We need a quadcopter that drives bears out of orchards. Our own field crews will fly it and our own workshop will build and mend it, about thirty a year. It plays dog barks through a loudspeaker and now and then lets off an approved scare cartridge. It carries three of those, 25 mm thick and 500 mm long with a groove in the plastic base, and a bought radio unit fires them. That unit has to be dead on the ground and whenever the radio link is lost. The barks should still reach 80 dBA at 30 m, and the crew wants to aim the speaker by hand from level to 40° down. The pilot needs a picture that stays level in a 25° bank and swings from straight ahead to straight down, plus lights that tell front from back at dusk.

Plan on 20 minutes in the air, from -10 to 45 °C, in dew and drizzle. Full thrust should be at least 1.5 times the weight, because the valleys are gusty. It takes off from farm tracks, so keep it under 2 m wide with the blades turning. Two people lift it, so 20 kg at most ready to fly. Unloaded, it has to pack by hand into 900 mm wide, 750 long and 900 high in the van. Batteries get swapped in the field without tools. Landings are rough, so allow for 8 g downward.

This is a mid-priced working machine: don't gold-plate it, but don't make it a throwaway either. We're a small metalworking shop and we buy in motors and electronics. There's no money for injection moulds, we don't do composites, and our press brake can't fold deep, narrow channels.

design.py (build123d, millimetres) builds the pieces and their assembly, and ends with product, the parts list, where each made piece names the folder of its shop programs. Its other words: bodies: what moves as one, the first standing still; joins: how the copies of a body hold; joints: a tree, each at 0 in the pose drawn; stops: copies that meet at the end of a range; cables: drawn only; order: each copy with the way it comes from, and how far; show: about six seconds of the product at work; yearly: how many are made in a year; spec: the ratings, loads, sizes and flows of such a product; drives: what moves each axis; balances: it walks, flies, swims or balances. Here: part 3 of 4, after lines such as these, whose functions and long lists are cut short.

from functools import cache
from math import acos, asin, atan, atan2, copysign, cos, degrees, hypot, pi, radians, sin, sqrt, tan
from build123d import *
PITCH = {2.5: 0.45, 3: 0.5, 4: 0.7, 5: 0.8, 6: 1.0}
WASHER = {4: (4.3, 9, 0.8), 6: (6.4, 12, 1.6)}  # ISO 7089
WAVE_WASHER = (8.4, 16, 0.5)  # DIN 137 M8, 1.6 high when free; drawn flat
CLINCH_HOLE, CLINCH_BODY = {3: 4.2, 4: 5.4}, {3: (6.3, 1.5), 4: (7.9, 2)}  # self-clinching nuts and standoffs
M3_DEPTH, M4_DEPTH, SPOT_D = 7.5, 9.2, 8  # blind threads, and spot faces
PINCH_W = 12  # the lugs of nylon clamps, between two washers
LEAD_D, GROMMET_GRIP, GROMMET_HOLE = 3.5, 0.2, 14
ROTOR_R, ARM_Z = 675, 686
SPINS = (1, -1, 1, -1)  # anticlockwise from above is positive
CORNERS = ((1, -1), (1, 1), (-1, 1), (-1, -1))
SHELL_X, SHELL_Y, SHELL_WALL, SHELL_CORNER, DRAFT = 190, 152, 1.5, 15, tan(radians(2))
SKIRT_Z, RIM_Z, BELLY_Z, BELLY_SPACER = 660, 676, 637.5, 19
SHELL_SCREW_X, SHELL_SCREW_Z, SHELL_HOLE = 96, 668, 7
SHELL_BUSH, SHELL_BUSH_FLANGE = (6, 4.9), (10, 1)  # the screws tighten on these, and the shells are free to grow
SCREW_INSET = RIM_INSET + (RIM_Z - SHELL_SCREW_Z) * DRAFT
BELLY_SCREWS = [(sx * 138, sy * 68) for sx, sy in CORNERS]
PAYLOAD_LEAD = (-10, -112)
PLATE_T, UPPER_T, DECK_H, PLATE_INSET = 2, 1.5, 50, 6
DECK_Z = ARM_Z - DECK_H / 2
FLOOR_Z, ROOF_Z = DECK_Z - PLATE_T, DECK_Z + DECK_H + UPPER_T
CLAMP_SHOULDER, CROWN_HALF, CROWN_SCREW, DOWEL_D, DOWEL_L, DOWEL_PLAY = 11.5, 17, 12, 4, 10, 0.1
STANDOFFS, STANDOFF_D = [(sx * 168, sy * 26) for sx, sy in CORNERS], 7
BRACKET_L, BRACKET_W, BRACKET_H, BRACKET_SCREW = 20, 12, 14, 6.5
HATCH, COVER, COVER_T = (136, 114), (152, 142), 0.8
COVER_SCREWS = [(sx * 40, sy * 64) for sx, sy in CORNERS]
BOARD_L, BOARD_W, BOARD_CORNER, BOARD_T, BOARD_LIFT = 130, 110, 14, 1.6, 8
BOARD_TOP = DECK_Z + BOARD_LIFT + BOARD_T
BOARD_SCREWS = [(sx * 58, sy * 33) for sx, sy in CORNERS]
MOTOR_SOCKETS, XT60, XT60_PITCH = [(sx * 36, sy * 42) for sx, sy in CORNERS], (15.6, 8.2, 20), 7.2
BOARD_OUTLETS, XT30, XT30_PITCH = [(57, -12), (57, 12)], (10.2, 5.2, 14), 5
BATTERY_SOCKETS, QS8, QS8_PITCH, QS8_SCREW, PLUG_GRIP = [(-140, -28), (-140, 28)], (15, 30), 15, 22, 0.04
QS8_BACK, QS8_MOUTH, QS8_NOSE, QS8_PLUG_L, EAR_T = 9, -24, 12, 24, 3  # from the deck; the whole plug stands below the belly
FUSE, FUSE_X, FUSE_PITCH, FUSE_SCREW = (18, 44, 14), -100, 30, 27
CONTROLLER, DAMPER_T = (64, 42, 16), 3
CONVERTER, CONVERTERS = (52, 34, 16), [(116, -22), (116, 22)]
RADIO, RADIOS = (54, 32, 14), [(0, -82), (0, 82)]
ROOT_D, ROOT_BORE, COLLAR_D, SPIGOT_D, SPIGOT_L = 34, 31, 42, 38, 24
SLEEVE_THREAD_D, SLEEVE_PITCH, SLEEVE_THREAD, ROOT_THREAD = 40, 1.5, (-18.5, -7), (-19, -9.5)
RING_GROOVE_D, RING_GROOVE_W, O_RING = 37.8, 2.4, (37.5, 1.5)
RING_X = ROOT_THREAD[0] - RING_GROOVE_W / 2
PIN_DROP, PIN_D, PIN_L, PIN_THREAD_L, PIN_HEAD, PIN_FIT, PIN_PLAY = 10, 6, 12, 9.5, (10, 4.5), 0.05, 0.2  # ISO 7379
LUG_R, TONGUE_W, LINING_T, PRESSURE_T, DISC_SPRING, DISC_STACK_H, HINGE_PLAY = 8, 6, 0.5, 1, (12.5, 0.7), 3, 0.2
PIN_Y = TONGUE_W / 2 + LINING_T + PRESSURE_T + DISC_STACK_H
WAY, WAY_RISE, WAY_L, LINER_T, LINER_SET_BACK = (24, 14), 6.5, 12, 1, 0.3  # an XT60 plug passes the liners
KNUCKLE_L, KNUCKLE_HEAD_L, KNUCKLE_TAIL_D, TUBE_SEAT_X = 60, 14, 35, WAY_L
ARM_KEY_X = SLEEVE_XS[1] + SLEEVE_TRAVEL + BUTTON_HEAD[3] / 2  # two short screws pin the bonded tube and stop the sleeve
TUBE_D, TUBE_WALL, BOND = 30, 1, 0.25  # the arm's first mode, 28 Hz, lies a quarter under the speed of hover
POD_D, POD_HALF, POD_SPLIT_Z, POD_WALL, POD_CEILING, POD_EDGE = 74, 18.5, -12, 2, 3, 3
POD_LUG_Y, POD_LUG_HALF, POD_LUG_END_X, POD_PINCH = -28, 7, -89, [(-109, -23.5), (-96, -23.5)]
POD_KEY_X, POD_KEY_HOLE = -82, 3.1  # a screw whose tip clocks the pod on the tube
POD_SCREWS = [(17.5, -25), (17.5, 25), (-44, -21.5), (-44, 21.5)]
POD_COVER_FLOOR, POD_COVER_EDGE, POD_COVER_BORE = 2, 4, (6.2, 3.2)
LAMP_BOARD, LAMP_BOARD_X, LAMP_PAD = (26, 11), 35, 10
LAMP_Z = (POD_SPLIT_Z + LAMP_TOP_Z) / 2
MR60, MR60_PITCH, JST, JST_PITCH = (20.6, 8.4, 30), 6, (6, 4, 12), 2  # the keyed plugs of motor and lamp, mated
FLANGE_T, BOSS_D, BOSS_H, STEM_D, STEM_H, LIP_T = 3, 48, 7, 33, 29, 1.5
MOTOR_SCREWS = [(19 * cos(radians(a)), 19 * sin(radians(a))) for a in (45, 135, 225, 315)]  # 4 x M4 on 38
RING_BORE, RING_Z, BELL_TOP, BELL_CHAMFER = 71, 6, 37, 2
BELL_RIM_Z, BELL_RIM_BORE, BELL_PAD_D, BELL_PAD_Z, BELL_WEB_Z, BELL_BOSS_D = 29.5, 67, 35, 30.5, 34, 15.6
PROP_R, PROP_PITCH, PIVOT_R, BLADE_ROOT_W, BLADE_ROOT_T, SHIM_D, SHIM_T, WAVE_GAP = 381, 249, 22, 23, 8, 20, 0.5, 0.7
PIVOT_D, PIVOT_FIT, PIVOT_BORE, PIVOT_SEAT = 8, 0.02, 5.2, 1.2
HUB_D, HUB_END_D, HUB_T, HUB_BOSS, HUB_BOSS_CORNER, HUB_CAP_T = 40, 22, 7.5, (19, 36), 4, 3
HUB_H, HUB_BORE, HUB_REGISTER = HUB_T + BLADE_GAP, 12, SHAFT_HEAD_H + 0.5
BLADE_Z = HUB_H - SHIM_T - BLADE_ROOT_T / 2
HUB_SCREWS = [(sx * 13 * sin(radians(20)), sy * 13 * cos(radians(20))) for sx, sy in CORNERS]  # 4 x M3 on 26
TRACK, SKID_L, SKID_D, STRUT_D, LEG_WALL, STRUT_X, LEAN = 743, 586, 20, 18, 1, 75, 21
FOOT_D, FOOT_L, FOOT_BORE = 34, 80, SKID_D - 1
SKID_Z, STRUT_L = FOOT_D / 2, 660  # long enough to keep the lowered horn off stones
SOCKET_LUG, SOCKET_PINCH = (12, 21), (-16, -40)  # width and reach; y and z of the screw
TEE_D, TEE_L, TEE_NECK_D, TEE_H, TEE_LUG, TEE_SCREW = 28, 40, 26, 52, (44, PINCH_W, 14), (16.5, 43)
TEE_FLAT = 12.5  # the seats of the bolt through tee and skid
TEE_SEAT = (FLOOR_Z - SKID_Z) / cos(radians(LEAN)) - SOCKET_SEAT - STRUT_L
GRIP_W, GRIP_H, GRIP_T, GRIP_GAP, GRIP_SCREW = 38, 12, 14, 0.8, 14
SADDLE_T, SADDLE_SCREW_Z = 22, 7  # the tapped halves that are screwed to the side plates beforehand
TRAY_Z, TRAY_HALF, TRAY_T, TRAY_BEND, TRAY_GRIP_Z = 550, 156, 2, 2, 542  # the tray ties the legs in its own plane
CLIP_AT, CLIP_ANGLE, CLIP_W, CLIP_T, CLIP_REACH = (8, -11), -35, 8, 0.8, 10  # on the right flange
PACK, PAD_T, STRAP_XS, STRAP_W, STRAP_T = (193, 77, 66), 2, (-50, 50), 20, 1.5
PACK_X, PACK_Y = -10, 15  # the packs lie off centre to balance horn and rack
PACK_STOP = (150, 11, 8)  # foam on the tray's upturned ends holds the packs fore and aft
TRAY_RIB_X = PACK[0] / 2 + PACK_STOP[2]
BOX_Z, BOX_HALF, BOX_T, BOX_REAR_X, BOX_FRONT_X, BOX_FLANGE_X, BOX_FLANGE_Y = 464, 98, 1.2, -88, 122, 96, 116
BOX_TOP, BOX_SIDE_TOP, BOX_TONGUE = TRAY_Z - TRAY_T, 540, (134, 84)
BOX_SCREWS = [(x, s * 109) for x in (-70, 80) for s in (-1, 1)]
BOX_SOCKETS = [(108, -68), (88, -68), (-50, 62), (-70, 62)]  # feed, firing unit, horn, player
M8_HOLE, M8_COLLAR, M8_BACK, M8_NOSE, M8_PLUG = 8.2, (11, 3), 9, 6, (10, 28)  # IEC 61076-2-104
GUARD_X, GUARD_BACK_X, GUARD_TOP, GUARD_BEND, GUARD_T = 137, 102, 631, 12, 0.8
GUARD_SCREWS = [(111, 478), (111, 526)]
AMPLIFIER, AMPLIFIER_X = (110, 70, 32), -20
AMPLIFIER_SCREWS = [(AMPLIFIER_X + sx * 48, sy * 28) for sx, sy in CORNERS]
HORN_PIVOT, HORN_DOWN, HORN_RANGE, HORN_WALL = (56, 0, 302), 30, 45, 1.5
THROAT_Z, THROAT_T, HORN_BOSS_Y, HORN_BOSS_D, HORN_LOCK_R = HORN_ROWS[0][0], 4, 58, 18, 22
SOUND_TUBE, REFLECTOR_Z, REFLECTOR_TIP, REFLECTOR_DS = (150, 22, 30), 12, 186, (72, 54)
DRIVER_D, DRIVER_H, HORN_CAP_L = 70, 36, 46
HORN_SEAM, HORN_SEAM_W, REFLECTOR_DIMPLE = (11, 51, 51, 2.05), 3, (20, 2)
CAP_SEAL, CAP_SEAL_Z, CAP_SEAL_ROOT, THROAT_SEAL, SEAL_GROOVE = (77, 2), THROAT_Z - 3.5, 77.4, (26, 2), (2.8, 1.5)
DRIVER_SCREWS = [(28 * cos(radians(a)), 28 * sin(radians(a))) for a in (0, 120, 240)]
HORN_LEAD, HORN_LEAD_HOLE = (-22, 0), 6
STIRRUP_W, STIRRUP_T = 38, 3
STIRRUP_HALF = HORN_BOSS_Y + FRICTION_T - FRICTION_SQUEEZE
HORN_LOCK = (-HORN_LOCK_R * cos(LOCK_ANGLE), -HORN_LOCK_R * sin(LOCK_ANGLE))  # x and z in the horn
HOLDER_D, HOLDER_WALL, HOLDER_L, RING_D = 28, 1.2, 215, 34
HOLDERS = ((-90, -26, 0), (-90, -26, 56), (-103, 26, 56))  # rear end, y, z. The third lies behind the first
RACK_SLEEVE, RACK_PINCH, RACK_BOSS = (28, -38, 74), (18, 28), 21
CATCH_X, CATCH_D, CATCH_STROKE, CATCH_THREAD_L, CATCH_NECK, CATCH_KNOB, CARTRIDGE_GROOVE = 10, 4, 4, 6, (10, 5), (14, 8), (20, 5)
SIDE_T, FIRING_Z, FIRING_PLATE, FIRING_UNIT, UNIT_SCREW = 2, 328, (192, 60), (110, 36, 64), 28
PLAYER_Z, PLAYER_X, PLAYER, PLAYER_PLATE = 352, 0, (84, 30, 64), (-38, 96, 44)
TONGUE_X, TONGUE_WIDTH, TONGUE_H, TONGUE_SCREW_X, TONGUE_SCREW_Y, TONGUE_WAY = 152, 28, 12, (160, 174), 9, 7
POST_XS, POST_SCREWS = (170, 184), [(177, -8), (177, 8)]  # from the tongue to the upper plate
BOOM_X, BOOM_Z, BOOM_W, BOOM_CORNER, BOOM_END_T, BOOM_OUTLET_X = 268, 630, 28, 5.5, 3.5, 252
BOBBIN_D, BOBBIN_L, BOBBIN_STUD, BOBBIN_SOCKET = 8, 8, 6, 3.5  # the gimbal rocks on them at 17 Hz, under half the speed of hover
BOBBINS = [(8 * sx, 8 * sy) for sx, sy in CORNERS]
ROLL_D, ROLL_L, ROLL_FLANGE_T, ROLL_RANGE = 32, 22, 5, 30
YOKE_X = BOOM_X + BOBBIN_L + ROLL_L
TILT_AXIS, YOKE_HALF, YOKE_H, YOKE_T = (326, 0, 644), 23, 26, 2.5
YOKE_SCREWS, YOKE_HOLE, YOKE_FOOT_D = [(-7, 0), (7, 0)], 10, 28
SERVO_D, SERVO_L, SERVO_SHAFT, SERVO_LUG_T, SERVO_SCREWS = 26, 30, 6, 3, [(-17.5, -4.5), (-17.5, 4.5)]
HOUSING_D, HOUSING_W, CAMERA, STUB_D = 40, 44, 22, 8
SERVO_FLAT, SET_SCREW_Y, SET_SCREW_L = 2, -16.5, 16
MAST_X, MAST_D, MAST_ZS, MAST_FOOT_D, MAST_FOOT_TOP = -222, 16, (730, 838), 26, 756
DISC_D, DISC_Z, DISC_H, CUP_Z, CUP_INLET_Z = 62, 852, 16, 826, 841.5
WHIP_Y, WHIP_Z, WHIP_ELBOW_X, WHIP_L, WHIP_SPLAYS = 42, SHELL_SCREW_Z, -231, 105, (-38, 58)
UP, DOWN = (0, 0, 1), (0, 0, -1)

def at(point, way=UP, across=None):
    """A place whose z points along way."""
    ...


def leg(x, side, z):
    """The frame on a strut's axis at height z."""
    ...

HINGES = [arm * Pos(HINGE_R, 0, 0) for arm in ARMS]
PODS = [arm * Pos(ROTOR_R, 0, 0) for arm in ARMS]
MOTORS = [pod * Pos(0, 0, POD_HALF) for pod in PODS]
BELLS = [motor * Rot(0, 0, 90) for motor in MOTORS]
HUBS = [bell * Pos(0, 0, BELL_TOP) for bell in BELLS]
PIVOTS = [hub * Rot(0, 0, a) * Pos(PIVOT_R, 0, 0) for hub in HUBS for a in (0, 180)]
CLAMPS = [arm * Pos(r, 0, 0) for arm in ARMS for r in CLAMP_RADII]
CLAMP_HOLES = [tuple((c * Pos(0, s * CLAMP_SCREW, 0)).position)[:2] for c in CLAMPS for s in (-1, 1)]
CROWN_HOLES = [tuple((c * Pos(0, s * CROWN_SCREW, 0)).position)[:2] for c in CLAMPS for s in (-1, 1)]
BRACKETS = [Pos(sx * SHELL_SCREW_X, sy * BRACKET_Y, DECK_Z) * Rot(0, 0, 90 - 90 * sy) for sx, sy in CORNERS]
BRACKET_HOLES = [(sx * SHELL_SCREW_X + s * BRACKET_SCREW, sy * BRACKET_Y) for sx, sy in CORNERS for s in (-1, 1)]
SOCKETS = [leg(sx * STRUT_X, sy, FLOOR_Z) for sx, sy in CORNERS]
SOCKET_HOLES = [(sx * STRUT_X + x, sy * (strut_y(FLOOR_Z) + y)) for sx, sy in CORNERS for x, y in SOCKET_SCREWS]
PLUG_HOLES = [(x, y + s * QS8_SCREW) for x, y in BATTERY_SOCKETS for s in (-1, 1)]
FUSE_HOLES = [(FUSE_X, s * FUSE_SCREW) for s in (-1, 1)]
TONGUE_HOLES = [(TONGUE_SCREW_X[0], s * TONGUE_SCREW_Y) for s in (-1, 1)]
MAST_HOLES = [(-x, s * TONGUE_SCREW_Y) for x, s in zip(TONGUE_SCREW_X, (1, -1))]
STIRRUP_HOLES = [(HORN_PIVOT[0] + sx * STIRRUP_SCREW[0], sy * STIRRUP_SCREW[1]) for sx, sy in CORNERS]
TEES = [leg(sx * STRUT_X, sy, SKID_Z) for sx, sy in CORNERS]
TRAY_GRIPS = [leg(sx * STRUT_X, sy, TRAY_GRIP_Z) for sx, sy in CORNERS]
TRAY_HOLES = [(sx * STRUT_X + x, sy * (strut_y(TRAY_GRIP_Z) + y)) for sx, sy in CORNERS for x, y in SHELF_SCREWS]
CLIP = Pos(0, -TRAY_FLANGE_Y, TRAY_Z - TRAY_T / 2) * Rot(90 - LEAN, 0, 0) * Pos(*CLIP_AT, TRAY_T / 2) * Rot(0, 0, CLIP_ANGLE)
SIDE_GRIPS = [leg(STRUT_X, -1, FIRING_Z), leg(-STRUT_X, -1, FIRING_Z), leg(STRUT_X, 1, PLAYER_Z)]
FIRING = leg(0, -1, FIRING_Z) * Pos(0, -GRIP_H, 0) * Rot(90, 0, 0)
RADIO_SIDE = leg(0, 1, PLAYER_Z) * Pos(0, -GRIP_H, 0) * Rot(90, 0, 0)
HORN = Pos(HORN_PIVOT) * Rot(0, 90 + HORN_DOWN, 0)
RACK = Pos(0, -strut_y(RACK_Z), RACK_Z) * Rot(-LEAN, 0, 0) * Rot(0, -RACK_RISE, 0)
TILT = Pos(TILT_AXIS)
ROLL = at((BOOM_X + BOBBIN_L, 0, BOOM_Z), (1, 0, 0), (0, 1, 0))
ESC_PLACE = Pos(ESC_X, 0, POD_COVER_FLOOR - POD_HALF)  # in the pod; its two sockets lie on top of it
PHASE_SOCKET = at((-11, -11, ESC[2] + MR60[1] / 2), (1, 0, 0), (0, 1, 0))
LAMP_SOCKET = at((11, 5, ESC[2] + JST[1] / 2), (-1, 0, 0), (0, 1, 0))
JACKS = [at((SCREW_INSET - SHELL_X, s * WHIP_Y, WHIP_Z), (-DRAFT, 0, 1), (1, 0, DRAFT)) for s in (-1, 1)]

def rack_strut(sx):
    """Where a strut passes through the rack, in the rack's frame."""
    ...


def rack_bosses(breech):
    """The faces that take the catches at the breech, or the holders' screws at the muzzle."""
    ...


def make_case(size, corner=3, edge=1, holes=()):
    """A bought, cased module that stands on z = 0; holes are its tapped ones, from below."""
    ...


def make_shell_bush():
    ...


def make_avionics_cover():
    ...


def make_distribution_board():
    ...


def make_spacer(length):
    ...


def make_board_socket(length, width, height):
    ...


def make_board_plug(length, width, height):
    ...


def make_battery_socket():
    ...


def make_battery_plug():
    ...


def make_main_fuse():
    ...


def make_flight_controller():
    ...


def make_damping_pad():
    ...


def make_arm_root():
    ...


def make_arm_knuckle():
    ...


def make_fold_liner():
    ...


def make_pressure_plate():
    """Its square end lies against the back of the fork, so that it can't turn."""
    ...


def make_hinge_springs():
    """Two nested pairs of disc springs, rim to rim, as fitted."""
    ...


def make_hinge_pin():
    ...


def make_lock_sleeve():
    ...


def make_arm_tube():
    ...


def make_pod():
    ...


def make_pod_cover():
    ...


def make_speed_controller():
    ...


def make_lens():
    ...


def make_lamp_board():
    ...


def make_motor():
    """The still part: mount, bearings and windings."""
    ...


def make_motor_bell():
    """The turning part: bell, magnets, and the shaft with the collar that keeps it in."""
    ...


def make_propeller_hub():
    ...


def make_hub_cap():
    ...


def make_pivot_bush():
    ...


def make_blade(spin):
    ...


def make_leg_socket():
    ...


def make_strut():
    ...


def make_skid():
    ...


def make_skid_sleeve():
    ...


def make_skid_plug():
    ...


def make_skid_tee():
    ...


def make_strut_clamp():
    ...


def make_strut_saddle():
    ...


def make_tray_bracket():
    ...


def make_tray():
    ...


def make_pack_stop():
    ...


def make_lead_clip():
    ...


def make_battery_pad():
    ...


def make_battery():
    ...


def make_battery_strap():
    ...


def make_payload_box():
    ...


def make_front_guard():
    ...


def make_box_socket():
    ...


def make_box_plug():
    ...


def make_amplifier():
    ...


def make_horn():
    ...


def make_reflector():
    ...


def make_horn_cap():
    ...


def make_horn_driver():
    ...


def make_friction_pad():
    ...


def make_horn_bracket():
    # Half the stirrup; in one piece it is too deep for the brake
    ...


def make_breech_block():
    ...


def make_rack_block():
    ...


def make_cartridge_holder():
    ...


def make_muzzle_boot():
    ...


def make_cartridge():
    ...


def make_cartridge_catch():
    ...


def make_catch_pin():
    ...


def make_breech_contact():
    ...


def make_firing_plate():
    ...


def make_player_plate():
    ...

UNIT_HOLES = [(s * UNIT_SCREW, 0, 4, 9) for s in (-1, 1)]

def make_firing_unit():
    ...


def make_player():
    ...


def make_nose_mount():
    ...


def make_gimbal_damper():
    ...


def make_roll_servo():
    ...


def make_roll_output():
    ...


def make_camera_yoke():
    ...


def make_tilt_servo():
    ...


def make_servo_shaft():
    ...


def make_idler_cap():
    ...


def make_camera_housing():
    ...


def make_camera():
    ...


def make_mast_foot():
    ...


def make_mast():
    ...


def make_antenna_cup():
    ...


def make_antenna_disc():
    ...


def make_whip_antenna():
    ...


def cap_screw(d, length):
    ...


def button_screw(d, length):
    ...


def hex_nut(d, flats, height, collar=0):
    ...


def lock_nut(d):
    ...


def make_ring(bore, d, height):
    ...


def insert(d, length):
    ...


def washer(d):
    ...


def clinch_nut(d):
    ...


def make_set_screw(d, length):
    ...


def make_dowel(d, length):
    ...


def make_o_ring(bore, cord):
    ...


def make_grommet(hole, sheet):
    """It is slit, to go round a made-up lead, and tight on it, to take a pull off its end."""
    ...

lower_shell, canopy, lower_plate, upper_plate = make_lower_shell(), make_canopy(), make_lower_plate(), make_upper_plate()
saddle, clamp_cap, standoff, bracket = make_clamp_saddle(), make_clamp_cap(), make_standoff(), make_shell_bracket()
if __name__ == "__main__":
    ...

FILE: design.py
    spacer, motor_socket, motor_plug, battery_socket, battery_plug = make_ring(3, CLINCH_HOLE[3], PLATE_T + BOARD_LIFT), make_board_socket(*XT60), make_board_plug(*XT60), make_battery_socket(), make_battery_plug()
    root, knuckle, sleeve, tube, pin, o_ring = make_arm_root(), make_arm_knuckle(), make_lock_sleeve(), make_arm_tube(), make_hinge_pin(), make_o_ring(*O_RING)
    liner, lining, pressure_plate, hinge_springs = make_fold_liner(), make_ring(PIN_D + PIN_PLAY, 2 * LUG_R, LINING_T), make_pressure_plate(), make_hinge_springs()
    pod, pod_cover, lens, lamp_board, esc = make_pod(), make_pod_cover(), make_lens(), make_lamp_board(), make_speed_controller()
    motor, bell = make_motor(), make_motor_bell()
    hub, hub_cap, shim, blade_ccw, blade_cw = make_propeller_hub(), make_hub_cap(), make_ring(PIVOT_D + 0.2, SHIM_D, SHIM_T), make_blade(1), make_blade(-1)
    socket, strut, tee, skid, foot, plug, grip = make_leg_socket(), make_strut(), make_skid_tee(), make_skid(), make_skid_sleeve(), make_skid_plug(), make_strut_clamp()
    battery, strap, friction, tray_bracket, strut_saddle = make_battery(), make_battery_strap(), make_friction_pad(), make_tray_bracket(), make_strut_saddle()
    shell_bush, pivot_bush = make_shell_bush(), make_pivot_bush()
    holder, cartridge, whip, whip_nut = make_cartridge_holder(), make_cartridge(), make_whip_antenna(), hex_nut(6, 10, 3)
    X, Y, SIDES = (1, 0, 0), (0, 1, 0), (-1, 1)
    lamps = [p * at((LAMP_BOARD_X, 0, LAMP_Z), X, Y) for p in PODS]
    plugs = [Pos(x, y, DECK_Z) * Rot(0, 0, 90) for x, y in BATTERY_SOCKETS]
    ears = [TILT * at((0, s * (YOKE_HALF + YOKE_T), 0), (0, s, 0), X) for s in SIDES]
    loads = [RACK * at(h, X, (0, h[1], 0)) for h in HOLDERS]
    # Each pinch bolt's axis, from the middle of its lug toward its head
    tee_pinches = [t * at((s * TEE_SCREW[0], 0, TEE_SCREW[1]), Y) for t in TEES for s in SIDES]
    rack_pinches = [RACK * rack_strut(sx) * at((-sx * RACK_PINCH[0], 0, RACK_PINCH[1]), (0, -1, 0)) for sx in SIDES]
    head_side, nut_side, over_washer = Pos(0, 0, PINCH_W / 2), at((0, 0, -PINCH_W / 2), DOWN), Pos(0, 0, WASHER[4][2])
    shell_screws = [b * at((0, BRACKET_W / 2, SHELL_SCREW_Z - DECK_Z), Y) for b in BRACKETS]
    horn_pivots, horn_locks = ([HORN * at((x, s * (STIRRUP_HALF + STIRRUP_T), z), (0, s, 0)) for s in SIDES] for x, z in ((0, 0), HORN_LOCK))
    box_sockets = [at((x, y, BOX_Z), DOWN) for x, y in BOX_SOCKETS]
    catches, holder_screws = ([RACK * p for p in rack_bosses(breech)] for breech in (True, False))

    assembly = Compound(children=[
        # Centre frame and shell
        Pos(0, 0, FLOOR_Z) * lower_plate,  # Lower plate-1
        Pos(0, 0, DECK_Z + DECK_H) * upper_plate,  # Upper plate-1
        Pos(0, 0, ROOF_Z) * make_avionics_cover(),  # Avionics cover-1
        Pos(0, 0, 0) * lower_shell,  # Lower shell-1
        Pos(0, 0, 0) * canopy,  # Canopy-1
        *[c * Rot(180, 0, 0) * saddle for c in CLAMPS],  # Clamp saddle
        *[c * clamp_cap for c in CLAMPS],  # Clamp cap
        *[c * Pos(0, 0, 0.3 - DECK_H / 2) * make_dowel(DOWEL_D, DOWEL_L) for c in CLAMPS[1::2]],  # Root dowel
        *[Pos(x, y, DECK_Z) * standoff for x, y in STANDOFFS],  # Standoff
        *[b * bracket for b in BRACKETS],  # Shell bracket

        *[at((x, y, FLOOR_Z), DOWN) * cap_screw(4, 10) for x, y in CLAMP_HOLES],  # Saddle screw, thread lock
        *[Pos(x, y, ARM_Z + CLAMP_SHOULDER) * cap_screw(4, 20) for x, y in CLAMP_HOLES],  # Clamp screw, thread lock
        *[at((x, y, FLOOR_Z), DOWN) * button_screw(3, 8) for x, y in STANDOFFS + BRACKET_HOLES],  # Lower plate screw, thread lock
        *[Pos(x, y, ROOF_Z) * button_screw(3, 8) for x, y in STANDOFFS + CROWN_HOLES],  # Upper plate screw, thread lock
        *[at((x, y, DECK_Z + DECK_H), DOWN) * clinch_nut(3) for x, y in COVER_SCREWS],  # Cover clinch nut
        *[Pos(x, y, ROOF_Z + COVER_T) * button_screw(3, 6) for x, y in COVER_SCREWS],  # Cover screw, thread lock
        *[at((x, y, FLOOR_Z), DOWN) * make_spacer(BELLY_SPACER) for x, y in BELLY_SCREWS],  # Belly spacer
        *[Pos(x, y, DECK_Z) * button_screw(3, 8) for x, y in BELLY_SCREWS],  # Belly spacer screw, thread lock
        *[at((x, y, FLOOR_Z - BELLY_SPACER), DOWN) * make_ring(3.2, 7, 1) for x, y in BELLY_SCREWS],  # Belly cushion
        *[at((x, y, BELLY_Z), DOWN) * make_ring(3.2, 9, 0.8) for x, y in BELLY_SCREWS],  # Belly washer
        *[at((x, y, BELLY_Z - 0.8), DOWN) * button_screw(3, 8) for x, y in BELLY_SCREWS],  # Belly screw, nylon patch
        *[p * shell_bush for p in shell_screws],  # Shell bush
        *[p * Pos(0, 0, SHELL_BUSH[1] + SHELL_BUSH_FLANGE[1]) * button_screw(4, 12) for p in shell_screws],  # Canopy screw, nylon patch
        *[at((sx * SHELL_SCREW_X, sy * (SHELL_Y - SCREW_INSET), SHELL_SCREW_Z), (0, sy, -DRAFT)) * make_ring(SHELL_HOLE, 12, 2) for sx, sy in CORNERS],  # Canopy washer
        # Avionics
        *[Pos(x, y, FLOOR_Z) * spacer for x, y in BOARD_SCREWS],  # Board spacer
        Pos(0, 0, DECK_Z + BOARD_LIFT) * make_distribution_board(),  # Distribution board-1
        *[Pos(x, y, BOARD_TOP) * button_screw(3, 6) for x, y in BOARD_SCREWS],  # Board screw, thread lock
        *[Pos(x, y, BOARD_TOP) * motor_socket for x, y in MOTOR_SOCKETS],  # Motor socket
        *[Pos(x, y, BOARD_TOP) * motor_plug for x, y in MOTOR_SOCKETS],  # Motor plug
        *[Pos(x, y, BOARD_TOP) * Rot(0, 0, 90) * make_board_socket(*XT30) for x, y in BOARD_OUTLETS],  # Converter socket
        *[Pos(x, y, BOARD_TOP) * Rot(0, 0, 90) * make_board_plug(*XT30) for x, y in BOARD_OUTLETS],  # Converter plug
        Pos(0, 0, BOARD_TOP) * make_damping_pad(),  # Damping pad-1
        Pos(0, 0, BOARD_TOP + DAMPER_T) * make_flight_controller(),  # Flight controller-1
        Pos(*CONVERTERS[1], DECK_Z) * make_case(CONVERTER),  # Avionics converter-1
        Pos(*CONVERTERS[0], DECK_Z) * make_case(CONVERTER),  # Payload converter-1
        Pos(*RADIOS[1], DECK_Z) * make_case(RADIO),  # Receiver-1
        Pos(*RADIOS[0], DECK_Z) * make_case(RADIO),  # Video link-1
        *[p * battery_socket for p in plugs],  # Battery socket
        *[p * battery_plug for p in plugs],  # Battery plug
        *[Pos(x, y, DECK_Z + EAR_T) * button_screw(3, 10) for x, y in PLUG_HOLES],  # Battery socket bolt
        *[at((x, y, FLOOR_Z), DOWN) * lock_nut(3) for x, y in PLUG_HOLES],  # Battery socket nut
        Pos(FUSE_X, 0, DECK_Z) * make_main_fuse(),  # Main fuse-1
        *[Pos(x, y, DECK_Z + EAR_T) * button_screw(3, 10) for x, y in FUSE_HOLES],  # Fuse holder bolt
        *[at((x, y, FLOOR_Z), DOWN) * lock_nut(3) for x, y in FUSE_HOLES],  # Fuse holder nut
        Pos(*PAYLOAD_LEAD, FLOOR_Z) * make_grommet(GROMMET_HOLE, PLATE_T),  # Plate grommet-1
        # Arms
        *[h * root for h in HINGES],  # Arm root
        *[h * at((RING_X, 0, 0), X) * o_ring for h in HINGES],  # Sleeve O-ring
        *[h * at((0, PIN_Y, -PIN_DROP), Y) * pin for h in HINGES],  # Hinge pin
        *[h * at((0, s * TONGUE_W / 2, -PIN_DROP), (0, s, 0)) * lining for h in HINGES for s in SIDES],  # Hinge lining
        *[h * at((0, TONGUE_W / 2 + LINING_T, -PIN_DROP), Y, X) * pressure_plate for h in HINGES],  # Pressure plate
        *[h * at((0, PIN_Y - DISC_STACK_H, -PIN_DROP), Y) * hinge_springs for h in HINGES],  # Hinge disc spring
        *[h * Pos(x + LINER_SET_BACK, 0, 0) * liner for h in HINGES for x in (-WAY_L, 0)],  # Fold liner
        *[h * knuckle for h in HINGES],  # Arm knuckle
        *[h * sleeve for h in HINGES],  # Lock sleeve
        *[h * Pos(TUBE_SEAT_X, 0, 0) * tube for h in HINGES],  # Arm tube
        *[h * at((ARM_KEY_X, s * KNUCKLE_TAIL_D / 2, 0), (0, s, 0)) * button_screw(3, 4) for h in HINGES for s in SIDES],  # Arm key screw, thread lock
        # Pods
        *[p * pod for p in PODS],  # Pod
        *[p * pod_cover for p in PODS],  # Pod cover
        *[p * ESC_PLACE * esc for p in PODS],  # Speed controller
        *[p * ESC_PLACE * PHASE_SOCKET * make_board_plug(*MR60) for p in PODS],  # Phase plug
        *[p * ESC_PLACE * LAMP_SOCKET * make_board_plug(*JST) for p in PODS],  # Lamp plug
        *[p * lens for p in PODS[:2]],  # Red lens
        *[p * lens for p in PODS[2:]],  # Green lens
        *[p * lamp_board for p in lamps],  # Lamp board
        *[p * Pos(x, y, POD_LUG_HALF) * cap_screw(3, 14) for p in PODS for x, y in POD_PINCH],  # Pod clamp screw, thread lock
        *[p * at((POD_KEY_X, 0, -POD_HALF), DOWN) * button_screw(3, 6) for p in PODS],  # Pod key screw, thread lock
        *[p * at((x, y, POD_COVER_BORE[1] - POD_HALF), DOWN) * cap_screw(3, 10) for p in PODS for x, y in POD_SCREWS],  # Pod cover screw, thread lock
        *[m * at((x, y, -POD_CEILING), DOWN) * button_screw(4, 10) for m in MOTORS for x, y in MOTOR_SCREWS],  # Motor screw, thread lock
        # Motors
        *[m * motor for m in MOTORS],  # Motor
        *[b * bell for b in BELLS],  # Motor bell
        # Propellers
        *[h * hub for h in HUBS],  # Propeller hub
        *[h * Pos(0, 0, HUB_H) * hub_cap for h in HUBS],  # Hub cap
        *[h * Pos(x, y, HUB_H + HUB_CAP_T) * cap_screw(3, 25) for h in HUBS for x, y in HUB_SCREWS],  # Hub screw, thread lock
        *[p * Pos(0, 0, HUB_H + HUB_CAP_T) * button_screw(5, 20) for p in PIVOTS],  # Pivot screw, thread lock
        *[p * Pos(0, 0, HUB_T - PIVOT_SEAT) * pivot_bush for p in PIVOTS],  # Pivot bush
        *[p * Pos(0, 0, HUB_T) * make_ring(*WAVE_WASHER) for p in PIVOTS],  # Blade wave washer
        *[p * Pos(0, 0, z) * shim for p in PIVOTS for z in (HUB_T + WAVE_GAP, HUB_H - SHIM_T)],  # Friction washer
        *[p * Pos(0, 0, BLADE_Z) * blade_ccw for k, p in enumerate(PIVOTS) if SPINS[k // 2] > 0],  # Propeller blade CCW
        *[p * Pos(0, 0, BLADE_Z) * blade_cw for k, p in enumerate(PIVOTS) if SPINS[k // 2] < 0],  # Propeller blade CW
        # Landing gear
        *[s * socket for s in SOCKETS],  # Leg socket
        *[Pos(x, y, DECK_Z) * cap_screw(4, 10) for x, y in SOCKET_HOLES],  # Leg socket screw, thread lock
        *[s * at((SOCKET_LUG[0] / 2, *SOCKET_PINCH), X) * cap_screw(4, 12) for s in SOCKETS],  # Leg pinch screw, thread lock
        *[t * Pos(0, 0, TEE_SEAT) * strut for t in TEES],  # Strut
        *[t * tee for t in TEES],  # Skid tee
        *[p * side * washer(4) for p in tee_pinches for side in (head_side, nut_side)],  # Tee washer
        *[p * head_side * over_washer * cap_screw(4, 20) for p in tee_pinches],  # Tee bolt
        *[p * nut_side * over_washer * lock_nut(4) for p in tee_pinches],  # Tee nut
        *[leg(0, s, SKID_Z) * at((-SKID_L / 2, 0, 0), X, Y) * skid for s in SIDES],  # Skid
        *[t * at((0, TEE_FLAT, 0), Y) * cap_screw(3, 30) for t in TEES],  # Skid bolt
        *[t * at((0, -TEE_FLAT, 0), (0, -1, 0)) * lock_nut(3) for t in TEES],  # Skid nut
        *[at((sx * (SKID_L / 2 - FOOT_L), sy * TRACK / 2, SKID_Z), (sx, 0, 0)) * foot for sx, sy in CORNERS],  # Skid sleeve
        *[at((sx * SKID_L / 2, sy * TRACK / 2, SKID_Z), (sx, 0, 0)) * plug for sx, sy in CORNERS],  # Skid plug
        *[g * grip for g in TRAY_GRIPS + SIDE_GRIPS],  # Strut clamp
        *[g * at((s * GRIP_SCREW, GRIP_H, 0), Y) * cap_screw(4, 20) for g in TRAY_GRIPS + SIDE_GRIPS for s in SIDES],  # Strut clamp bolt, thread lock
        *[g * Rot(0, 0, 180) * strut_saddle for g in SIDE_GRIPS],  # Strut saddle
        *[g * at((-s * GRIP_SCREW, -GRIP_H - SIDE_T, s * SADDLE_SCREW_Z), (0, -1, 0)) * button_screw(3, 8) for g in SIDE_GRIPS for s in SIDES],  # Side plate screw, thread lock
        *[g * tray_bracket for g in TRAY_GRIPS],  # Tray bracket
        # Tray, packs and payload box
        Pos(0, 0, 0) * make_tray(),  # Tray-1
        *[Pos(x, y, TRAY_Z) * button_screw(4, 8) for x, y in TRAY_HOLES],  # Tray screw, thread lock
        Pos(PACK_X, PACK_Y, TRAY_Z) * make_battery_pad(),  # Battery pad-1
        *[at((PACK_X + s * TRAY_RIB_X, PACK_Y, TRAY_Z + TRAY_BEND + PACK_STOP[1] / 2), (-s, 0, 0), Y) * make_pack_stop() for s in SIDES],  # Pack stop
        CLIP * make_lead_clip(),  # Lead clip-1
        CLIP * Pos(0, 0, CLIP_T) * button_screw(3, 8),  # Lead clip bolt-1
        CLIP * at((0, 0, -TRAY_T), DOWN) * lock_nut(3),  # Lead clip nut-1
        *[Pos(PACK_X, PACK_Y + s * PACK[1] / 2, TRAY_Z + PAD_T) * battery for s in SIDES],  # Battery
        *[Pos(x, PACK_Y, BOX_TOP) * strap for x in STRAP_XS],  # Battery strap
        Pos(0, 0, 0) * make_payload_box(),  # Payload box-1
        Pos(0, 0, 0) * make_front_guard(),  # Front guard-1
        *[at((x, y, BOX_TOP - BOX_T), DOWN) * clinch_nut(3) for x, y in BOX_SCREWS],  # Flange clinch nut
        *[at((x, s * (BOX_HALF - BOX_T), z), (0, -s, 0)) * clinch_nut(3) for s in SIDES for x, z in GUARD_SCREWS],  # Side clinch nut
        *[Pos(x, y, TRAY_Z) * button_screw(3, 6) for x, y in BOX_SCREWS],  # Box screw, thread lock
        *[at((x, s * (BOX_HALF + GUARD_T), z), (0, s, 0)) * button_screw(3, 6) for s in SIDES for x, z in GUARD_SCREWS],  # Guard screw, thread lock
        *[p * make_box_socket() for p in box_sockets],  # Box socket
        *[p * at((0, 0, -BOX_T), DOWN) * hex_nut(8, 13, 4) for p in box_sockets],  # Box socket nut
        *[p * Pos(0, 0, M8_COLLAR[1]) * make_box_plug() for p in box_sockets],  # Box plug
        Pos(AMPLIFIER_X, 0, BOX_Z + BOX_T) * make_amplifier(),  # Amplifier-1
        *[at((x, y, BOX_Z), DOWN) * button_screw(3, 6) for x, y in AMPLIFIER_SCREWS],  # Amplifier screw, thread lock
        # Horn
        *[Pos(HORN_PIVOT) * Rot(0, 0, a) * make_horn_bracket() for a in (180, 0)],  # Horn bracket
        *[Pos(x, y, BOX_Z + BOX_T) * button_screw(4, 10) for x, y in STIRRUP_HOLES],  # Horn bracket bolt
        *[at((x, y, BOX_Z - STIRRUP_T), DOWN) * lock_nut(4) for x, y in STIRRUP_HOLES],  # Horn bracket nut
        HORN * make_horn(),  # Horn-1
        HORN * make_reflector(),  # Reflector-1
        HORN * make_horn_driver(),  # Horn driver-1
        HORN * make_horn_cap(),  # Horn cap-1
        HORN * Pos(0, 0, CAP_SEAL_Z) * make_o_ring(*CAP_SEAL),  # Cap O-ring-1
        HORN * Pos(0, 0, THROAT_Z + SEAL_GROOVE[1] / 2) * make_o_ring(*THROAT_SEAL),  # Throat O-ring-1
        HORN * Pos(*HORN_LEAD, THROAT_Z - HORN_CAP_L) * make_grommet(HORN_LEAD_HOLE, HORN_WALL),  # Horn grommet-1
        *[HORN * Pos(x, y, THROAT_Z + THROAT_T) * button_screw(4, 10) for x, y in DRIVER_SCREWS],  # Driver screw, thread lock
        HORN * at((0, 0, THROAT_Z - DRIVER_H - 3), DOWN) * button_screw(4, 10),  # Horn cap screw, thread lock
        HORN * Pos(0, 0, REFLECTOR_TIP - 4) * insert(3, 6),  # Reflector insert-1
        HORN * Pos(0, 0, REFLECTOR_TIP - REFLECTOR_DIMPLE[1]) * button_screw(3, 8),  # Reflector screw, thread lock
        *[HORN * at((0, s * HORN_BOSS_Y, 0), (0, s, 0)) * insert(6, 8) for s in SIDES],  # Pivot insert
        *[HORN * at((HORN_LOCK[0], s * HORN_BOSS_Y, HORN_LOCK[1]), (0, s, 0)) * insert(4, 8) for s in SIDES],  # Lock insert
        *[HORN * at((0, s * HORN_BOSS_Y, 0), (0, s, 0), (HORN_LOCK[0], 0, HORN_LOCK[1])) * friction for s in SIDES],  # Friction pad
        *[p * washer(6) for p in horn_pivots],  # Horn pivot washer
        *[p * washer(4) for p in horn_locks],  # Horn lock washer
        *[p * Pos(0, 0, WASHER[6][2]) * button_screw(6, 16) for p in horn_pivots],  # Horn pivot screw, nylon patch
        *[p * over_washer * button_screw(4, 12) for p in horn_locks],  # Horn lock screw, nylon patch
        # Rack and side units
        RACK * make_breech_block(),  # Breech block-1
        RACK * make_rack_block(),  # Rack block-1
        *[p * side * washer(4) for p in rack_pinches for side in (head_side, nut_side)],  # Rack washer
        *[p * head_side * over_washer * cap_screw(4, 20) for p in rack_pinches],  # Rack bolt
        *[p * nut_side * over_washer * lock_nut(4) for p in rack_pinches],  # Rack nut
        *[p * holder for p in loads],  # Cartridge holder
        *[p * cartridge for p in loads],  # Cartridge
        *[p * make_breech_contact() for p in loads],  # Breech contact
        *[p * Pos(0, 0, HOLDER_L) * make_muzzle_boot() for p in loads],  # Muzzle boot
        *[p * insert(4, 6) for p in holder_screws],  # Rack insert
        *[p * Pos(0, 0, HOLDER_D / 2 + 8 - RACK_BOSS) * button_screw(4, 8) for p in holder_screws],  # Holder screw, thread lock
        *[p * insert(6, CATCH_THREAD_L) for p in catches],  # Catch insert
        *[p * make_cartridge_catch() for p in catches],  # Cartridge catch
        *[p * make_catch_pin() for p in catches],  # Catch pin
        FIRING * make_firing_plate(),  # Firing plate-1
        FIRING * Pos(0, 0, SIDE_T) * make_firing_unit(),  # Firing unit-1
        *[FIRING * at((s * UNIT_SCREW, 0, 0), DOWN) * button_screw(4, 10) for s in SIDES],  # Firing unit screw, nylon patch
        RADIO_SIDE * make_player_plate(),  # Player plate-1
        RADIO_SIDE * at((PLAYER_X, 0, 0), DOWN, X) * make_player(),  # Sound player-1
        *[RADIO_SIDE * Pos(PLAYER_X + s * UNIT_SCREW, 0, SIDE_T) * button_screw(4, 10) for s in SIDES],  # Player screw, nylon patch
        # Nose camera
        Pos(0, 0, 0) * make_nose_mount(),  # Nose mount-1
        *[at((x, y, FLOOR_Z), DOWN) * clinch_nut(4) for x, y in TONGUE_HOLES],  # Nose clinch nut
        *[Pos(x, y, DECK_Z + TONGUE_H) * button_screw(4, 16) for x, y in TONGUE_HOLES],  # Nose screw, thread lock
        *[Pos(x, y, DECK_Z + DECK_H) * insert(3, 6) for x, y in POST_SCREWS],  # Post insert
        *[Pos(x, y, ROOF_Z) * button_screw(3, 8) for x, y in POST_SCREWS],  # Post screw, thread lock
        *[ROLL * Pos(x, y) * make_gimbal_damper() for x, y in BOBBINS],  # Gimbal damper
        *[ROLL * at((x, y, -BOBBIN_L - BOOM_END_T), DOWN) * cap_screw(3, 6) for x, y in BOBBINS],  # Damper screw, thread lock
        ROLL * make_roll_servo(),  # Roll servo-1
        ROLL * make_roll_output(),  # Roll servo output-1
        TILT * make_camera_yoke(),  # Camera yoke-1
        *[ROLL * Pos(x, y, ROLL_L + YOKE_T) * button_screw(3, 6) for x, y in YOKE_SCREWS],  # Yoke screw, thread lock
        ears[0] * make_tilt_servo(),  # Tilt servo-1
        ears[0] * make_servo_shaft(),  # Tilt servo output-1
        ears[1] * make_idler_cap(),  # Idler cap-1
        *[e * Pos(x, y, SERVO_LUG_T) * cap_screw(2.5, 6) for e in ears for x, y in SERVO_SCREWS],  # Servo screw, nylon patch
        TILT * make_camera_housing(),  # Camera housing-1
        TILT * make_camera(),  # Camera-1
        TILT * at((HOUSING_D / 2 - 0.5, SET_SCREW_Y, 0), X) * insert(3, 6),  # Camera insert-1
        TILT * at((SERVO_FLAT + SET_SCREW_L, SET_SCREW_Y, 0), X) * make_set_screw(3, SET_SCREW_L),  # Camera set screw, nylon patch-1
        # Tail
        Pos(0, 0, 0) * make_mast_foot(),  # Mast foot-1
        *[at((x, y, DECK_Z + DECK_H), DOWN) * clinch_nut(4) for x, y in MAST_HOLES],  # Mast clinch nut
        *[Pos(x, y, ROOF_Z + TONGUE_H - 2) * button_screw(4, 16) for x, y in MAST_HOLES],  # Mast screw, thread lock
        Pos(MAST_X, 0, MAST_ZS[0]) * make_mast(),  # Mast-1
        Pos(MAST_X, 0, CUP_Z) * make_antenna_cup(),  # Antenna cup-1
        Pos(MAST_X, 0, DISC_Z) * make_antenna_disc(),  # Satellite antenna-1
        *[jack * Rot(splay, 0, 0) * whip for splay, jack in zip(WHIP_SPLAYS, JACKS)],  # Whip antenna
        *[jack * at((SHELL_WALL, 0, 0), X) * make_ring(6, 11, 1) for jack in JACKS],  # Whip seal
        *[jack * at((SHELL_WALL + 0.85, 0, 0), X, Y) * whip_nut for jack in JACKS],  # Whip nut
    ])


# ================================================================ the product
ALU, HARD_ALU, SHEET_ALU = "aluminium 6061-T6", "aluminium 7075-T6", "aluminium 5052-H32"
BLACK, NYLON_BLACK, RED, PALE = "#1d1d20 anodised", "#232326 plastic", "#d3102f plastic", "#b9bab2 paint"


def made(material, finish, *names, **more):
    return {name: {"folder": name.lower().replace(" ", "_"), "material": material, "finish": finish, **more} for name in names}


def unit(name, grams, material="ABS", finish=NYLON_BLACK, **more):
    return {"bought": name, "grams": grams, "material": material, "finish": finish, **more}


def screws(standard, *names, finish="blackened steel", lock="thread lock"):
    return {f"{name}, {lock}": {"bought": standard, "finish": finish} for name in names}


def stock(standard, *names, **more):
    return {name: {"bought": standard, **more} for name in names}


def thread(d, start, end, male=False, pitch=None):
    return {"male": male, "d": d, "pitch": pitch or PITCH[d], "from": list(start), "to": list(end)}


def holes(points, d, depth, z=0):
    return [thread(d, (x, y, z), (x, y, z + depth)) for x, y in points]


def one(name, k=0):
    return f"{name}-{k + 1}"


def some(name, count, first=0):
    return [one(name, first + k) for k in range(count)]


def locked(name, count, first=0):
    return some(f"{name}, thread lock", count, first)


def patched(name, count, first=0):
    return some(f"{name}, nylon patch", count, first)


def spot(place, point=(0, 0, 0)):
    return [round(v, 3) for v in (place * Pos(point)).position]


def way(place, direction):
    return [round(v, 5) for v in (place * Pos(direction)).position - place.position]


def put(copies, direction=None, travel=60, place=Location(), **more):
    step = {"put": [copies] if isinstance(copies, str) else copies, **more}
    return step | {"from": way(place, direction), "travel": travel} if direction else step


def group(name, *steps):
    return {"group": name, "steps": list(steps)}


def blade(k):
    return one("Propeller blade CCW" if SPINS[k // 2] > 0 else "Propeller blade CW", k // 4 * 2 + k % 2)


def lens_of(i):
    return one("Red lens" if i < 2 else "Green lens", i % 2)


FORE, AFT, LEFT, RIGHT = (1, 0, 0), (-1, 0, 0), (0, 1, 0), (0, -1, 0)
MOTOR = "brushless outrunner motor 6518, complete with shaft, bearings and bushed leads, 36 slots, 42 poles, 85 rpm/V, 48 V, 1100 W, 4 x M4 on 38 below, 4 x M3 on 26 above"
SERVO = "brushless gimbal servo 26 mm, 5 V, direct drive, 0.08 N m, with driver and position encoder"
ROLL_SERVO = "brushless gimbal servo 32 mm, 5 V, direct drive, 0.1 N m, with driver and position encoder"
CATCH = "index plunger M6 with spring and pull knob, pin 4, stroke 4, 4 to 12 N, with nylon patch"

pieces = {
    **made("ASA", RED, "Canopy", "Lower shell"),
    **made(HARD_ALU, BLACK, "Lower plate", "Upper plate", "Propeller hub", "Hub cap", "Strut", "Skid"),
    **made(ALU, BLACK, "Clamp saddle", "Clamp cap", "Standoff", "Shell bracket", "Arm tube", "Pod", "Pod cover",
           "Leg socket", "Strut clamp", "Strut saddle", "Tray bracket", "Cartridge holder", "Mast", "Shell bush"),
    **made("stainless steel 303", "steel", "Pivot bush"),
    **made("stainless steel 304", "steel", "Pressure plate"),
    **made(ALU, BLACK, "Arm root", threads=[thread(SLEEVE_THREAD_D, *((x, 0, 0) for x in ROOT_THREAD), True, SLEEVE_PITCH),
                                            thread(5, (0, PIN_Y - PIN_L, -PIN_DROP), (0, -SPIGOT_D / 2, -PIN_DROP))]),
    **made(ALU, BLACK, "Arm knuckle", threads=[thread(3, (ARM_KEY_X, s * KNUCKLE_TAIL_D / 2, 0), (ARM_KEY_X, s * (TUBE_D + BOND) / 2, 0)) for s in (-1, 1)]),
    **made(ALU, BLACK, "Lock sleeve", threads=[thread(SLEEVE_THREAD_D, *((x, 0, 0) for x in SLEEVE_THREAD), False, SLEEVE_PITCH)]),
    **made(SHEET_ALU, BLACK, "Avionics cover", "Tray", "Payload box", "Firing plate", "Player plate"),
    **made(SHEET_ALU, "#77787a paint", "Front guard"),
    **made(SHEET_ALU, "aluminium", "Camera yoke"),
    **made(SHEET_ALU, PALE, "Horn bracket"),
    **made("PA12", PALE, "Horn", "Reflector", "Horn cap"),
    **made("PA12", NYLON_BLACK, "Skid tee", "Breech block", "Rack block", "Nose mount", "Idler cap", "Camera housing", "Mast foot", "Antenna cup", "Fold liner"),
    **made("rubber EPDM", "black rubber", "Battery pad", "Friction pad"),
    **made("foam", "black rubber", "Damping pad", "Skid sleeve", "Pack stop"),
    **made("FR4", "black plastic", "Distribution board", "Lamp board"),
    "Red lens": {"folder": "lens", "material": "PETG", "finish": "#ff1830 plastic"},
    "Green lens": {"folder": "lens", "material": "PETG", "finish": "#18e070 plastic"},
    "Motor": unit(MOTOR, 352, "aluminium", BLACK, threads=holes(MOTOR_SCREWS, 4, BOSS_H)),

    "Motor bell": unit(MOTOR, 210, "steel", "#3c3e42 paint", threads=holes(HUB_SCREWS, 3, BELL_PAD_Z - BELL_TOP, BELL_TOP)),
    "Speed controller": unit("speed controller 12S 60 A, field oriented, PWM and CAN, potted, with MR60 motor socket and 12 V lamp outlet", 50, "aluminium"),
    # The blades come in pairs of matched weight
    "Propeller blade CCW": unit("folding propeller blade 30 x 9.8 in, anticlockwise", 66, "PA6-GF30"),
    "Propeller blade CW": unit("folding propeller blade 30 x 9.8 in, clockwise", 66, "PA6-GF30"),
    "Battery": unit("lithium polymer battery 22.2 V 16 Ah, with protection and thermistor", 1900, finish="#2a2c33 plastic"),
    "Battery strap": unit("hook-and-loop strap 20 x 600", 14, "fabric", flexible=True),
    "Main fuse": unit("bolt-down fuse 125 A 58 V, in its insulating holder", 25, "PA6"),
    "Battery socket": unit("QS8 panel socket 150 A", 22, "PA6"),
    "Battery plug": unit("QS8-S anti-spark plug 150 A", 20, "PA6"),
    "Motor socket": unit("XT60 board socket 60 A", 4, "PA6", "#e8b820 plastic"),
    "Motor plug": unit("XT60 plug 60 A", 4, "PA6", "#e8b820 plastic"),
    "Converter socket": unit("XT30 board socket 15 A", 1.5, "PA6", "#e8b820 plastic"),
    "Converter plug": unit("XT30 plug 15 A", 1.5, "PA6", "#e8b820 plastic"),
    "Phase plug": unit("MR60 three-pole plug 60 A", 6, "PA6", "#e8b820 plastic"),
    "Lamp plug": unit("JST PH two-pole plug 2 A", 0.2, "PA6", "white plastic"),
    "Box socket": unit("keyed M8 panel connector, 4 poles of 4 A", 5, "brass", "steel",
                       threads=[thread(8, (0, 0, 0), (0, 0, -M8_BACK), True, 1), thread(8, (0, 0, M8_COLLAR[1]), (0, 0, M8_COLLAR[1] + M8_NOSE), True, 1)]),
    "Box plug": unit("keyed M8 cable plug with coupling nut, 4 poles of 4 A", 5, "PA6", threads=[thread(8, (0, 0, 0), (0, 0, M8_NOSE + 2), False, 1)]),
    "Flight controller": unit("flight controller 5 V 3 W, with gyros, accelerometers and barometer", 75),
    "Avionics converter": unit("power module 60 V to 5 V 5 A, with battery monitor", 40),
    "Payload converter": unit("step-down converter 60 V to 12 V 6 A", 45),
    "Receiver": unit("radio receiver 2.4 GHz 5 V", 20),
    "Video link": unit("video radio module 5.7 GHz 12 V 6 W", 35),
    "Satellite antenna": unit("satellite receiver with compass 5 V", 35, finish="#3a3438 plastic"),
    "Whip antenna": unit("elbow whip antenna with bulkhead jack", 14, threads=[thread(6, (0, 0, 0), (9, 0, 0), True, 0.75)]),
    "Camera": unit("video camera 12 V, 22 mm, with gyros for its gimbal", 14),
    "Tilt servo": unit(SERVO, 28),
    "Tilt servo output": unit(SERVO, 4, "steel", "steel"),
    "Roll servo": unit(ROLL_SERVO, 36, "aluminium", threads=holes(BOBBINS, 3, M3_DEPTH)),
    "Roll servo output": unit(ROLL_SERVO, 13, "aluminium", threads=holes(YOKE_SCREWS, 3, -ROLL_FLANGE_T, ROLL_L)),
    "Gimbal damper": unit("rubber bobbin mount 8 x 8, 40 Shore A, with steel M3 stud and socket", 1.5, "rubber EPDM", "black rubber",
                          threads=[thread(3, (0, 0, 0), (0, 0, BOBBIN_STUD), True), *holes([(0, 0)], 3, BOBBIN_SOCKET, -BOBBIN_L)]),
    "Amplifier": unit("class D amplifier 12 V, with step-up stage for 30 W into 8 ohm, with fused outlets", 170, "aluminium", threads=holes([(x - AMPLIFIER_X, y) for x, y in AMPLIFIER_SCREWS], 3, 8)),
    "Horn driver": unit("horn loudspeaker driver 8 ohm 30 W, neodymium", 360, "aluminium", threads=holes(DRIVER_SCREWS, 4, -9, THROAT_Z) + holes([(0, 0)], 4, 9, THROAT_Z - DRIVER_H)),
    "Sound player": unit("radio sound player 12 V", 130, threads=holes([h[:2] for h in UNIT_HOLES], 4, 9)),
    "Firing unit": unit("approved radio firing unit 12 V, 3 channels, with safety key, arm switch and enable input", 160, finish="#38383b plastic", threads=holes([h[:2] for h in UNIT_HOLES], 4, 9)),
    "Cartridge": unit("approved animal-scaring cartridge 25 x 500, with grooved plastic base", 85, "card", "#c4c0ba paint"),
    "Breech contact": unit("two-pole spring contact of the firing unit, 8 mm, pressed in by 1.5 of its 3 mm travel", 2, "PA6"),
    "Cartridge catch": unit(CATCH, 4, "stainless steel 303", "steel", threads=[thread(6, (0, 0, 0), (0, 0, -CATCH_THREAD_L), True)]),
    "Catch pin": unit(CATCH, 3, "stainless steel 303", "blackened steel"),
    "Muzzle boot": unit("silicone end cap for 28 mm tube, with 24 mm hole", 3, "silicone", "black rubber"),
    "Lead clip": unit("cushioned P-clip for a 3.5 mm lead", 1, "stainless steel 304", "steel"),
    "Hinge pin": unit("shoulder screw ISO 7379 6 x 12, M5, with thread lock", 6.5, "alloy steel 42CrMo4", "blackened steel",
                      threads=[thread(5, (0, 0, -PIN_L), (0, 0, -PIN_L - PIN_THREAD_L), True)]),
    "Hinge disc spring": unit("disc springs DIN 2093 A 12.5, two nested pairs in series, 3.4 free, 1.2 kN at 3.0", 2, "stainless spring steel 301", "steel"),
    "Hinge lining": unit("phenolic friction washer 6.2 x 16 x 0.5", 0.1, "bakelite"),
    "Skid plug": unit("ribbed tube plug 20 x 1", 3, "TPE"),
    "Belly spacer": unit("hexagon spacer M3 x 19, tapped at both ends", 1.2, "aluminium", "aluminium", threads=holes([(0, 0)], 3, M3_DEPTH) + holes([(0, 0)], 3, -M3_DEPTH, BELLY_SPACER)),
    "Friction washer": unit("nylon washer 8.2 x 20 x 0.5", 0.15, "PA6"),
    "Belly cushion": unit("self-adhesive rubber washer 3.2 x 7 x 1", 0.1, "rubber EPDM", "black rubber"),
    "Belly washer": unit("large nylon washer 3.2 x 9", 0.1, "PA6"),
    "Canopy washer": unit("self-adhesive foam washer 7 x 12 x 2", 0.1, "foam", "black rubber"),
    "Whip seal": unit("rubber sealing washer 6 x 11 x 1", 0.1, "rubber EPDM", "black rubber"),
    "Plate grommet": unit("slit strain-relief grommet 14 x 2, for one 3.5 mm lead", 1, "rubber EPDM", "black rubber"),
    "Horn grommet": unit("slit strain-relief grommet 6 x 2, for one 3.5 mm lead", 0.3, "rubber EPDM", "black rubber"),
    **stock("ORING 37.5x1.5", "Sleeve O-ring"),
    **stock("ORING 77x2", "Cap O-ring"),
    **stock("ORING 26x2", "Throat O-ring"),
    **stock("DIN137 M8", "Blade wave washer"),
    **stock("ISO2338 4x10", "Root dowel"),
    **stock("ISO7089 M4", "Tee washer", "Rack washer", "Horn lock washer"),
    **stock("ISO7089 M6", "Horn pivot washer"),
    **stock("CLINCH M3", "Flange clinch nut", "Side clinch nut", "Cover clinch nut"),
    **stock("CLINCH M4", "Nose clinch nut", "Mast clinch nut"),
    **stock("STANDOFF M3x10", "Board spacer"),
    **stock("INSERT M3x6", "Reflector insert", "Post insert", "Camera insert"),
    **stock("INSERT M4x6", "Rack insert"),
    **stock("INSERT M4x8", "Lock insert"),
    **stock("INSERT M6x6", "Catch insert"),
    **stock("INSERT M6x8", "Pivot insert"),
    **stock("ISO4035 M8x1", "Box socket nut"),
    **stock("ISO4035 M6x0.75", "Whip nut"),
    **stock("ISO10511 M3", "Skid nut", "Battery socket nut", "Fuse holder nut", "Lead clip nut", finish="blackened steel"),
    **stock("ISO10511 M4", "Tee nut", "Horn bracket nut", "Rack nut", finish="blackened steel"),
    **stock("ISO7380 M3x8", "Lead clip bolt", finish="steel"),
    **stock("ISO7380 M3x10", "Battery socket bolt", "Fuse holder bolt", finish="blackened steel"),
    **stock("ISO4762 M3x30", "Skid bolt", finish="blackened steel"),
    **stock("ISO4762 M4x20", "Tee bolt", "Rack bolt", finish="blackened steel"),
    **stock("ISO7380 M4x10", "Horn bracket bolt"),
    # Screws that are undone in use, or that touch ASA or ABS, have a nylon patch
    **screws("ISO4762 M2.5x6", "Servo screw", lock="nylon patch"),
    **screws("ISO4026 M3x16", "Camera set screw", lock="nylon patch"),
    **screws("ISO7380 M3x8", "Belly screw", lock="nylon patch"),
    **screws("ISO7380 M4x10", "Firing unit screw", "Player screw", finish="steel", lock="nylon patch"),
    **screws("ISO7380 M4x12", "Canopy screw", "Horn lock screw", finish="steel", lock="nylon patch"),
    **screws("ISO7380 M6x16", "Horn pivot screw", finish="steel", lock="nylon patch"),
    **screws("ISO4762 M3x6", "Damper screw"),
    **screws("ISO4762 M3x10", "Pod cover screw"),
    **screws("ISO4762 M3x14", "Pod clamp screw"),
    **screws("ISO4762 M3x25", "Hub screw"),
    **screws("ISO4762 M4x10", "Saddle screw", "Leg socket screw"),
    **screws("ISO4762 M4x12", "Leg pinch screw"),
    **screws("ISO4762 M4x20", "Clamp screw", "Strut clamp bolt"),
    **screws("ISO7380 M3x4", "Arm key screw"),
    **screws("ISO7380 M3x6", "Cover screw", "Pod key screw", "Board screw", "Box screw", "Guard screw", "Amplifier screw", "Yoke screw"),
    **screws("ISO7380 M3x8", "Lower plate screw", "Upper plate screw", "Belly spacer screw", "Post screw", "Side plate screw"),
    **screws("ISO7380 M3x8", "Reflector screw", finish="steel"),
    **screws("ISO7380 M4x8", "Holder screw", "Tray screw", finish="steel"),
    **screws("ISO7380 M4x10", "Motor screw", "Driver screw", "Horn cap screw", finish="steel"),
    **screws("ISO7380 M4x16", "Nose screw", "Mast screw"),
    **screws("ISO7380 M5x20", "Pivot screw"),
}

bodies = {
    "frame": ["Lower plate-1"],
    "yoke": ["Camera yoke-1", "Roll servo output-1", "Tilt servo-1", "Idler cap-1", *locked("Yoke screw", 2), *patched("Servo screw", 4)],
    "camera": ["Camera housing-1", "Camera-1", "Tilt servo output-1", "Camera insert-1", *patched("Camera set screw", 1)],
    "horn": ["Horn-1", "Reflector-1", "Horn driver-1", "Horn cap-1", "Reflector insert-1", *some("Pivot insert", 2), *some("Lock insert", 2), *some("Friction pad", 2),
             *locked("Driver screw", 3), *locked("Horn cap screw", 1), *locked("Reflector screw", 1), *patched("Horn pivot screw", 2), *patched("Horn lock screw", 2),
             *some("Horn pivot washer", 2), *some("Horn lock washer", 2), "Horn grommet-1", "Cap O-ring-1", "Throat O-ring-1"],
}
joints = [
    {"name": "camera roll", "type": "hinge", "on": "frame", "moves": "yoke", "at": [YOKE_X, 0, BOOM_Z], "axis": FORE, "range": [-ROLL_RANGE, ROLL_RANGE]},
    {"name": "camera tilt", "type": "hinge", "on": "yoke", "moves": "camera", "at": list(TILT_AXIS), "axis": LEFT, "range": [0, 90]},
    {"name": "horn tilt", "type": "hinge", "on": "frame", "moves": "horn", "at": list(HORN_PIVOT), "axis": LEFT, "range": [-HORN_DOWN, HORN_RANGE - HORN_DOWN],
     "holds_by": ["Friction pad-1", "Horn bracket-1"]},
]
stops = [{"joint": "horn tilt", "at": end, "between": [*patched("Horn lock screw", 1), "Horn bracket-1"]} for end in joints[-1]["range"]]
drives = [{"joint": "camera roll", "by": ["Roll servo-1", "Roll servo output-1"], "rated": 0.04, "peak": 0.1, "speed": 360},
          {"joint": "camera tilt", "by": ["Tilt servo-1", "Tilt servo output-1"], "rated": 0.03, "peak": 0.08, "speed": 360}]
joins = [
    ["Damping pad-1", "Distribution board-1", "glue"], ["Flight controller-1", "Damping pad-1", "glue"], ["Battery pad-1", "Tray-1", "glue"],
    *[[name, "Lower plate-1", "glue"] for name in ("Avionics converter-1", "Payload converter-1", "Receiver-1", "Video link-1")],
    *[[name, "Tray-1", "glue"] for name in some("Pack stop", 2)],
    *[[name, "Lower shell-1", "glue"] for name in some("Canopy washer", 4)], *[[one("Belly cushion", k), one("Belly spacer", k), "glue"] for k in range(4)],
    ["Satellite antenna-1", "Antenna cup-1", "glue"],
    *[[one(f"{name} plug", k), one(f"{name} socket", k), "press"] for name, count in (("Battery", 2), ("Converter", 2), ("Motor", 4)) for k in range(count)],
    *[[one(name, k), one("Speed controller", k), "press"] for name in ("Phase plug", "Lamp plug") for k in range(4)],
    *[[name, "Distribution board-1", "solder"] for name in some("Converter socket", 2) + some("Motor socket", 4)],
    *[[strap, name, "tie"] for strap in some("Battery strap", 2) for name in ("Tray-1", "Battery-1", "Battery-2")],
    # Clinched into the sheet; in the hard plates they are the hardened stainless kind
    *[[name, "Payload box-1", "press"] for name in some("Flange clinch nut", 4) + some("Side clinch nut", 4)],
    *[[name, "Lower plate-1", "press"] for name in some("Board spacer", 4) + some("Nose clinch nut", 2)],
    *[[name, "Upper plate-1", "press"] for name in some("Cover clinch nut", 4) + some("Mast clinch nut", 2)],
    *[[name, "Horn-1", "press"] for name in ("Reflector insert-1", *some("Pivot insert", 2), *some("Lock insert", 2))],
    *[[name, "Rack block-1", "press"] for name in some("Rack insert", 3)], *[[name, "Breech block-1", "press"] for name in some("Catch insert", 3)],
    *[[name, "Nose mount-1", "press"] for name in some("Post insert", 2)], ["Camera insert-1", "Camera housing-1", "press"],
    ["Plate grommet-1", "Lower plate-1", "snap"], ["Horn grommet-1", "Horn cap-1", "snap"],
    *[[one("Muzzle boot", k), one("Cartridge holder", k), "press"] for k in range(3)],
    ["Rack block-1", "Strut-1", "clamp"], ["Breech block-1", "Strut-4", "clamp"],
    *[[half, one("Strut", strut), "clamp"] for halves in (some("Strut clamp", 7), some("Tray bracket", 4) + some("Strut saddle", 3)) for half, strut in zip(halves, (0, 1, 2, 3, 0, 3, 1))],
    *[[name, "Breech block-1", "glue"] for name in some("Breech contact", 3)],
    ["Camera-1", "Camera housing-1", "glue"], ["Mast-1", "Mast foot-1", "glue"], ["Antenna cup-1", "Mast-1", "glue"],
]
# The rack is loaded last and emptied first: a cartridge is pushed home until its catch drops in, and comes out when the knob is pulled
unlatched, unloaded = {}, {}
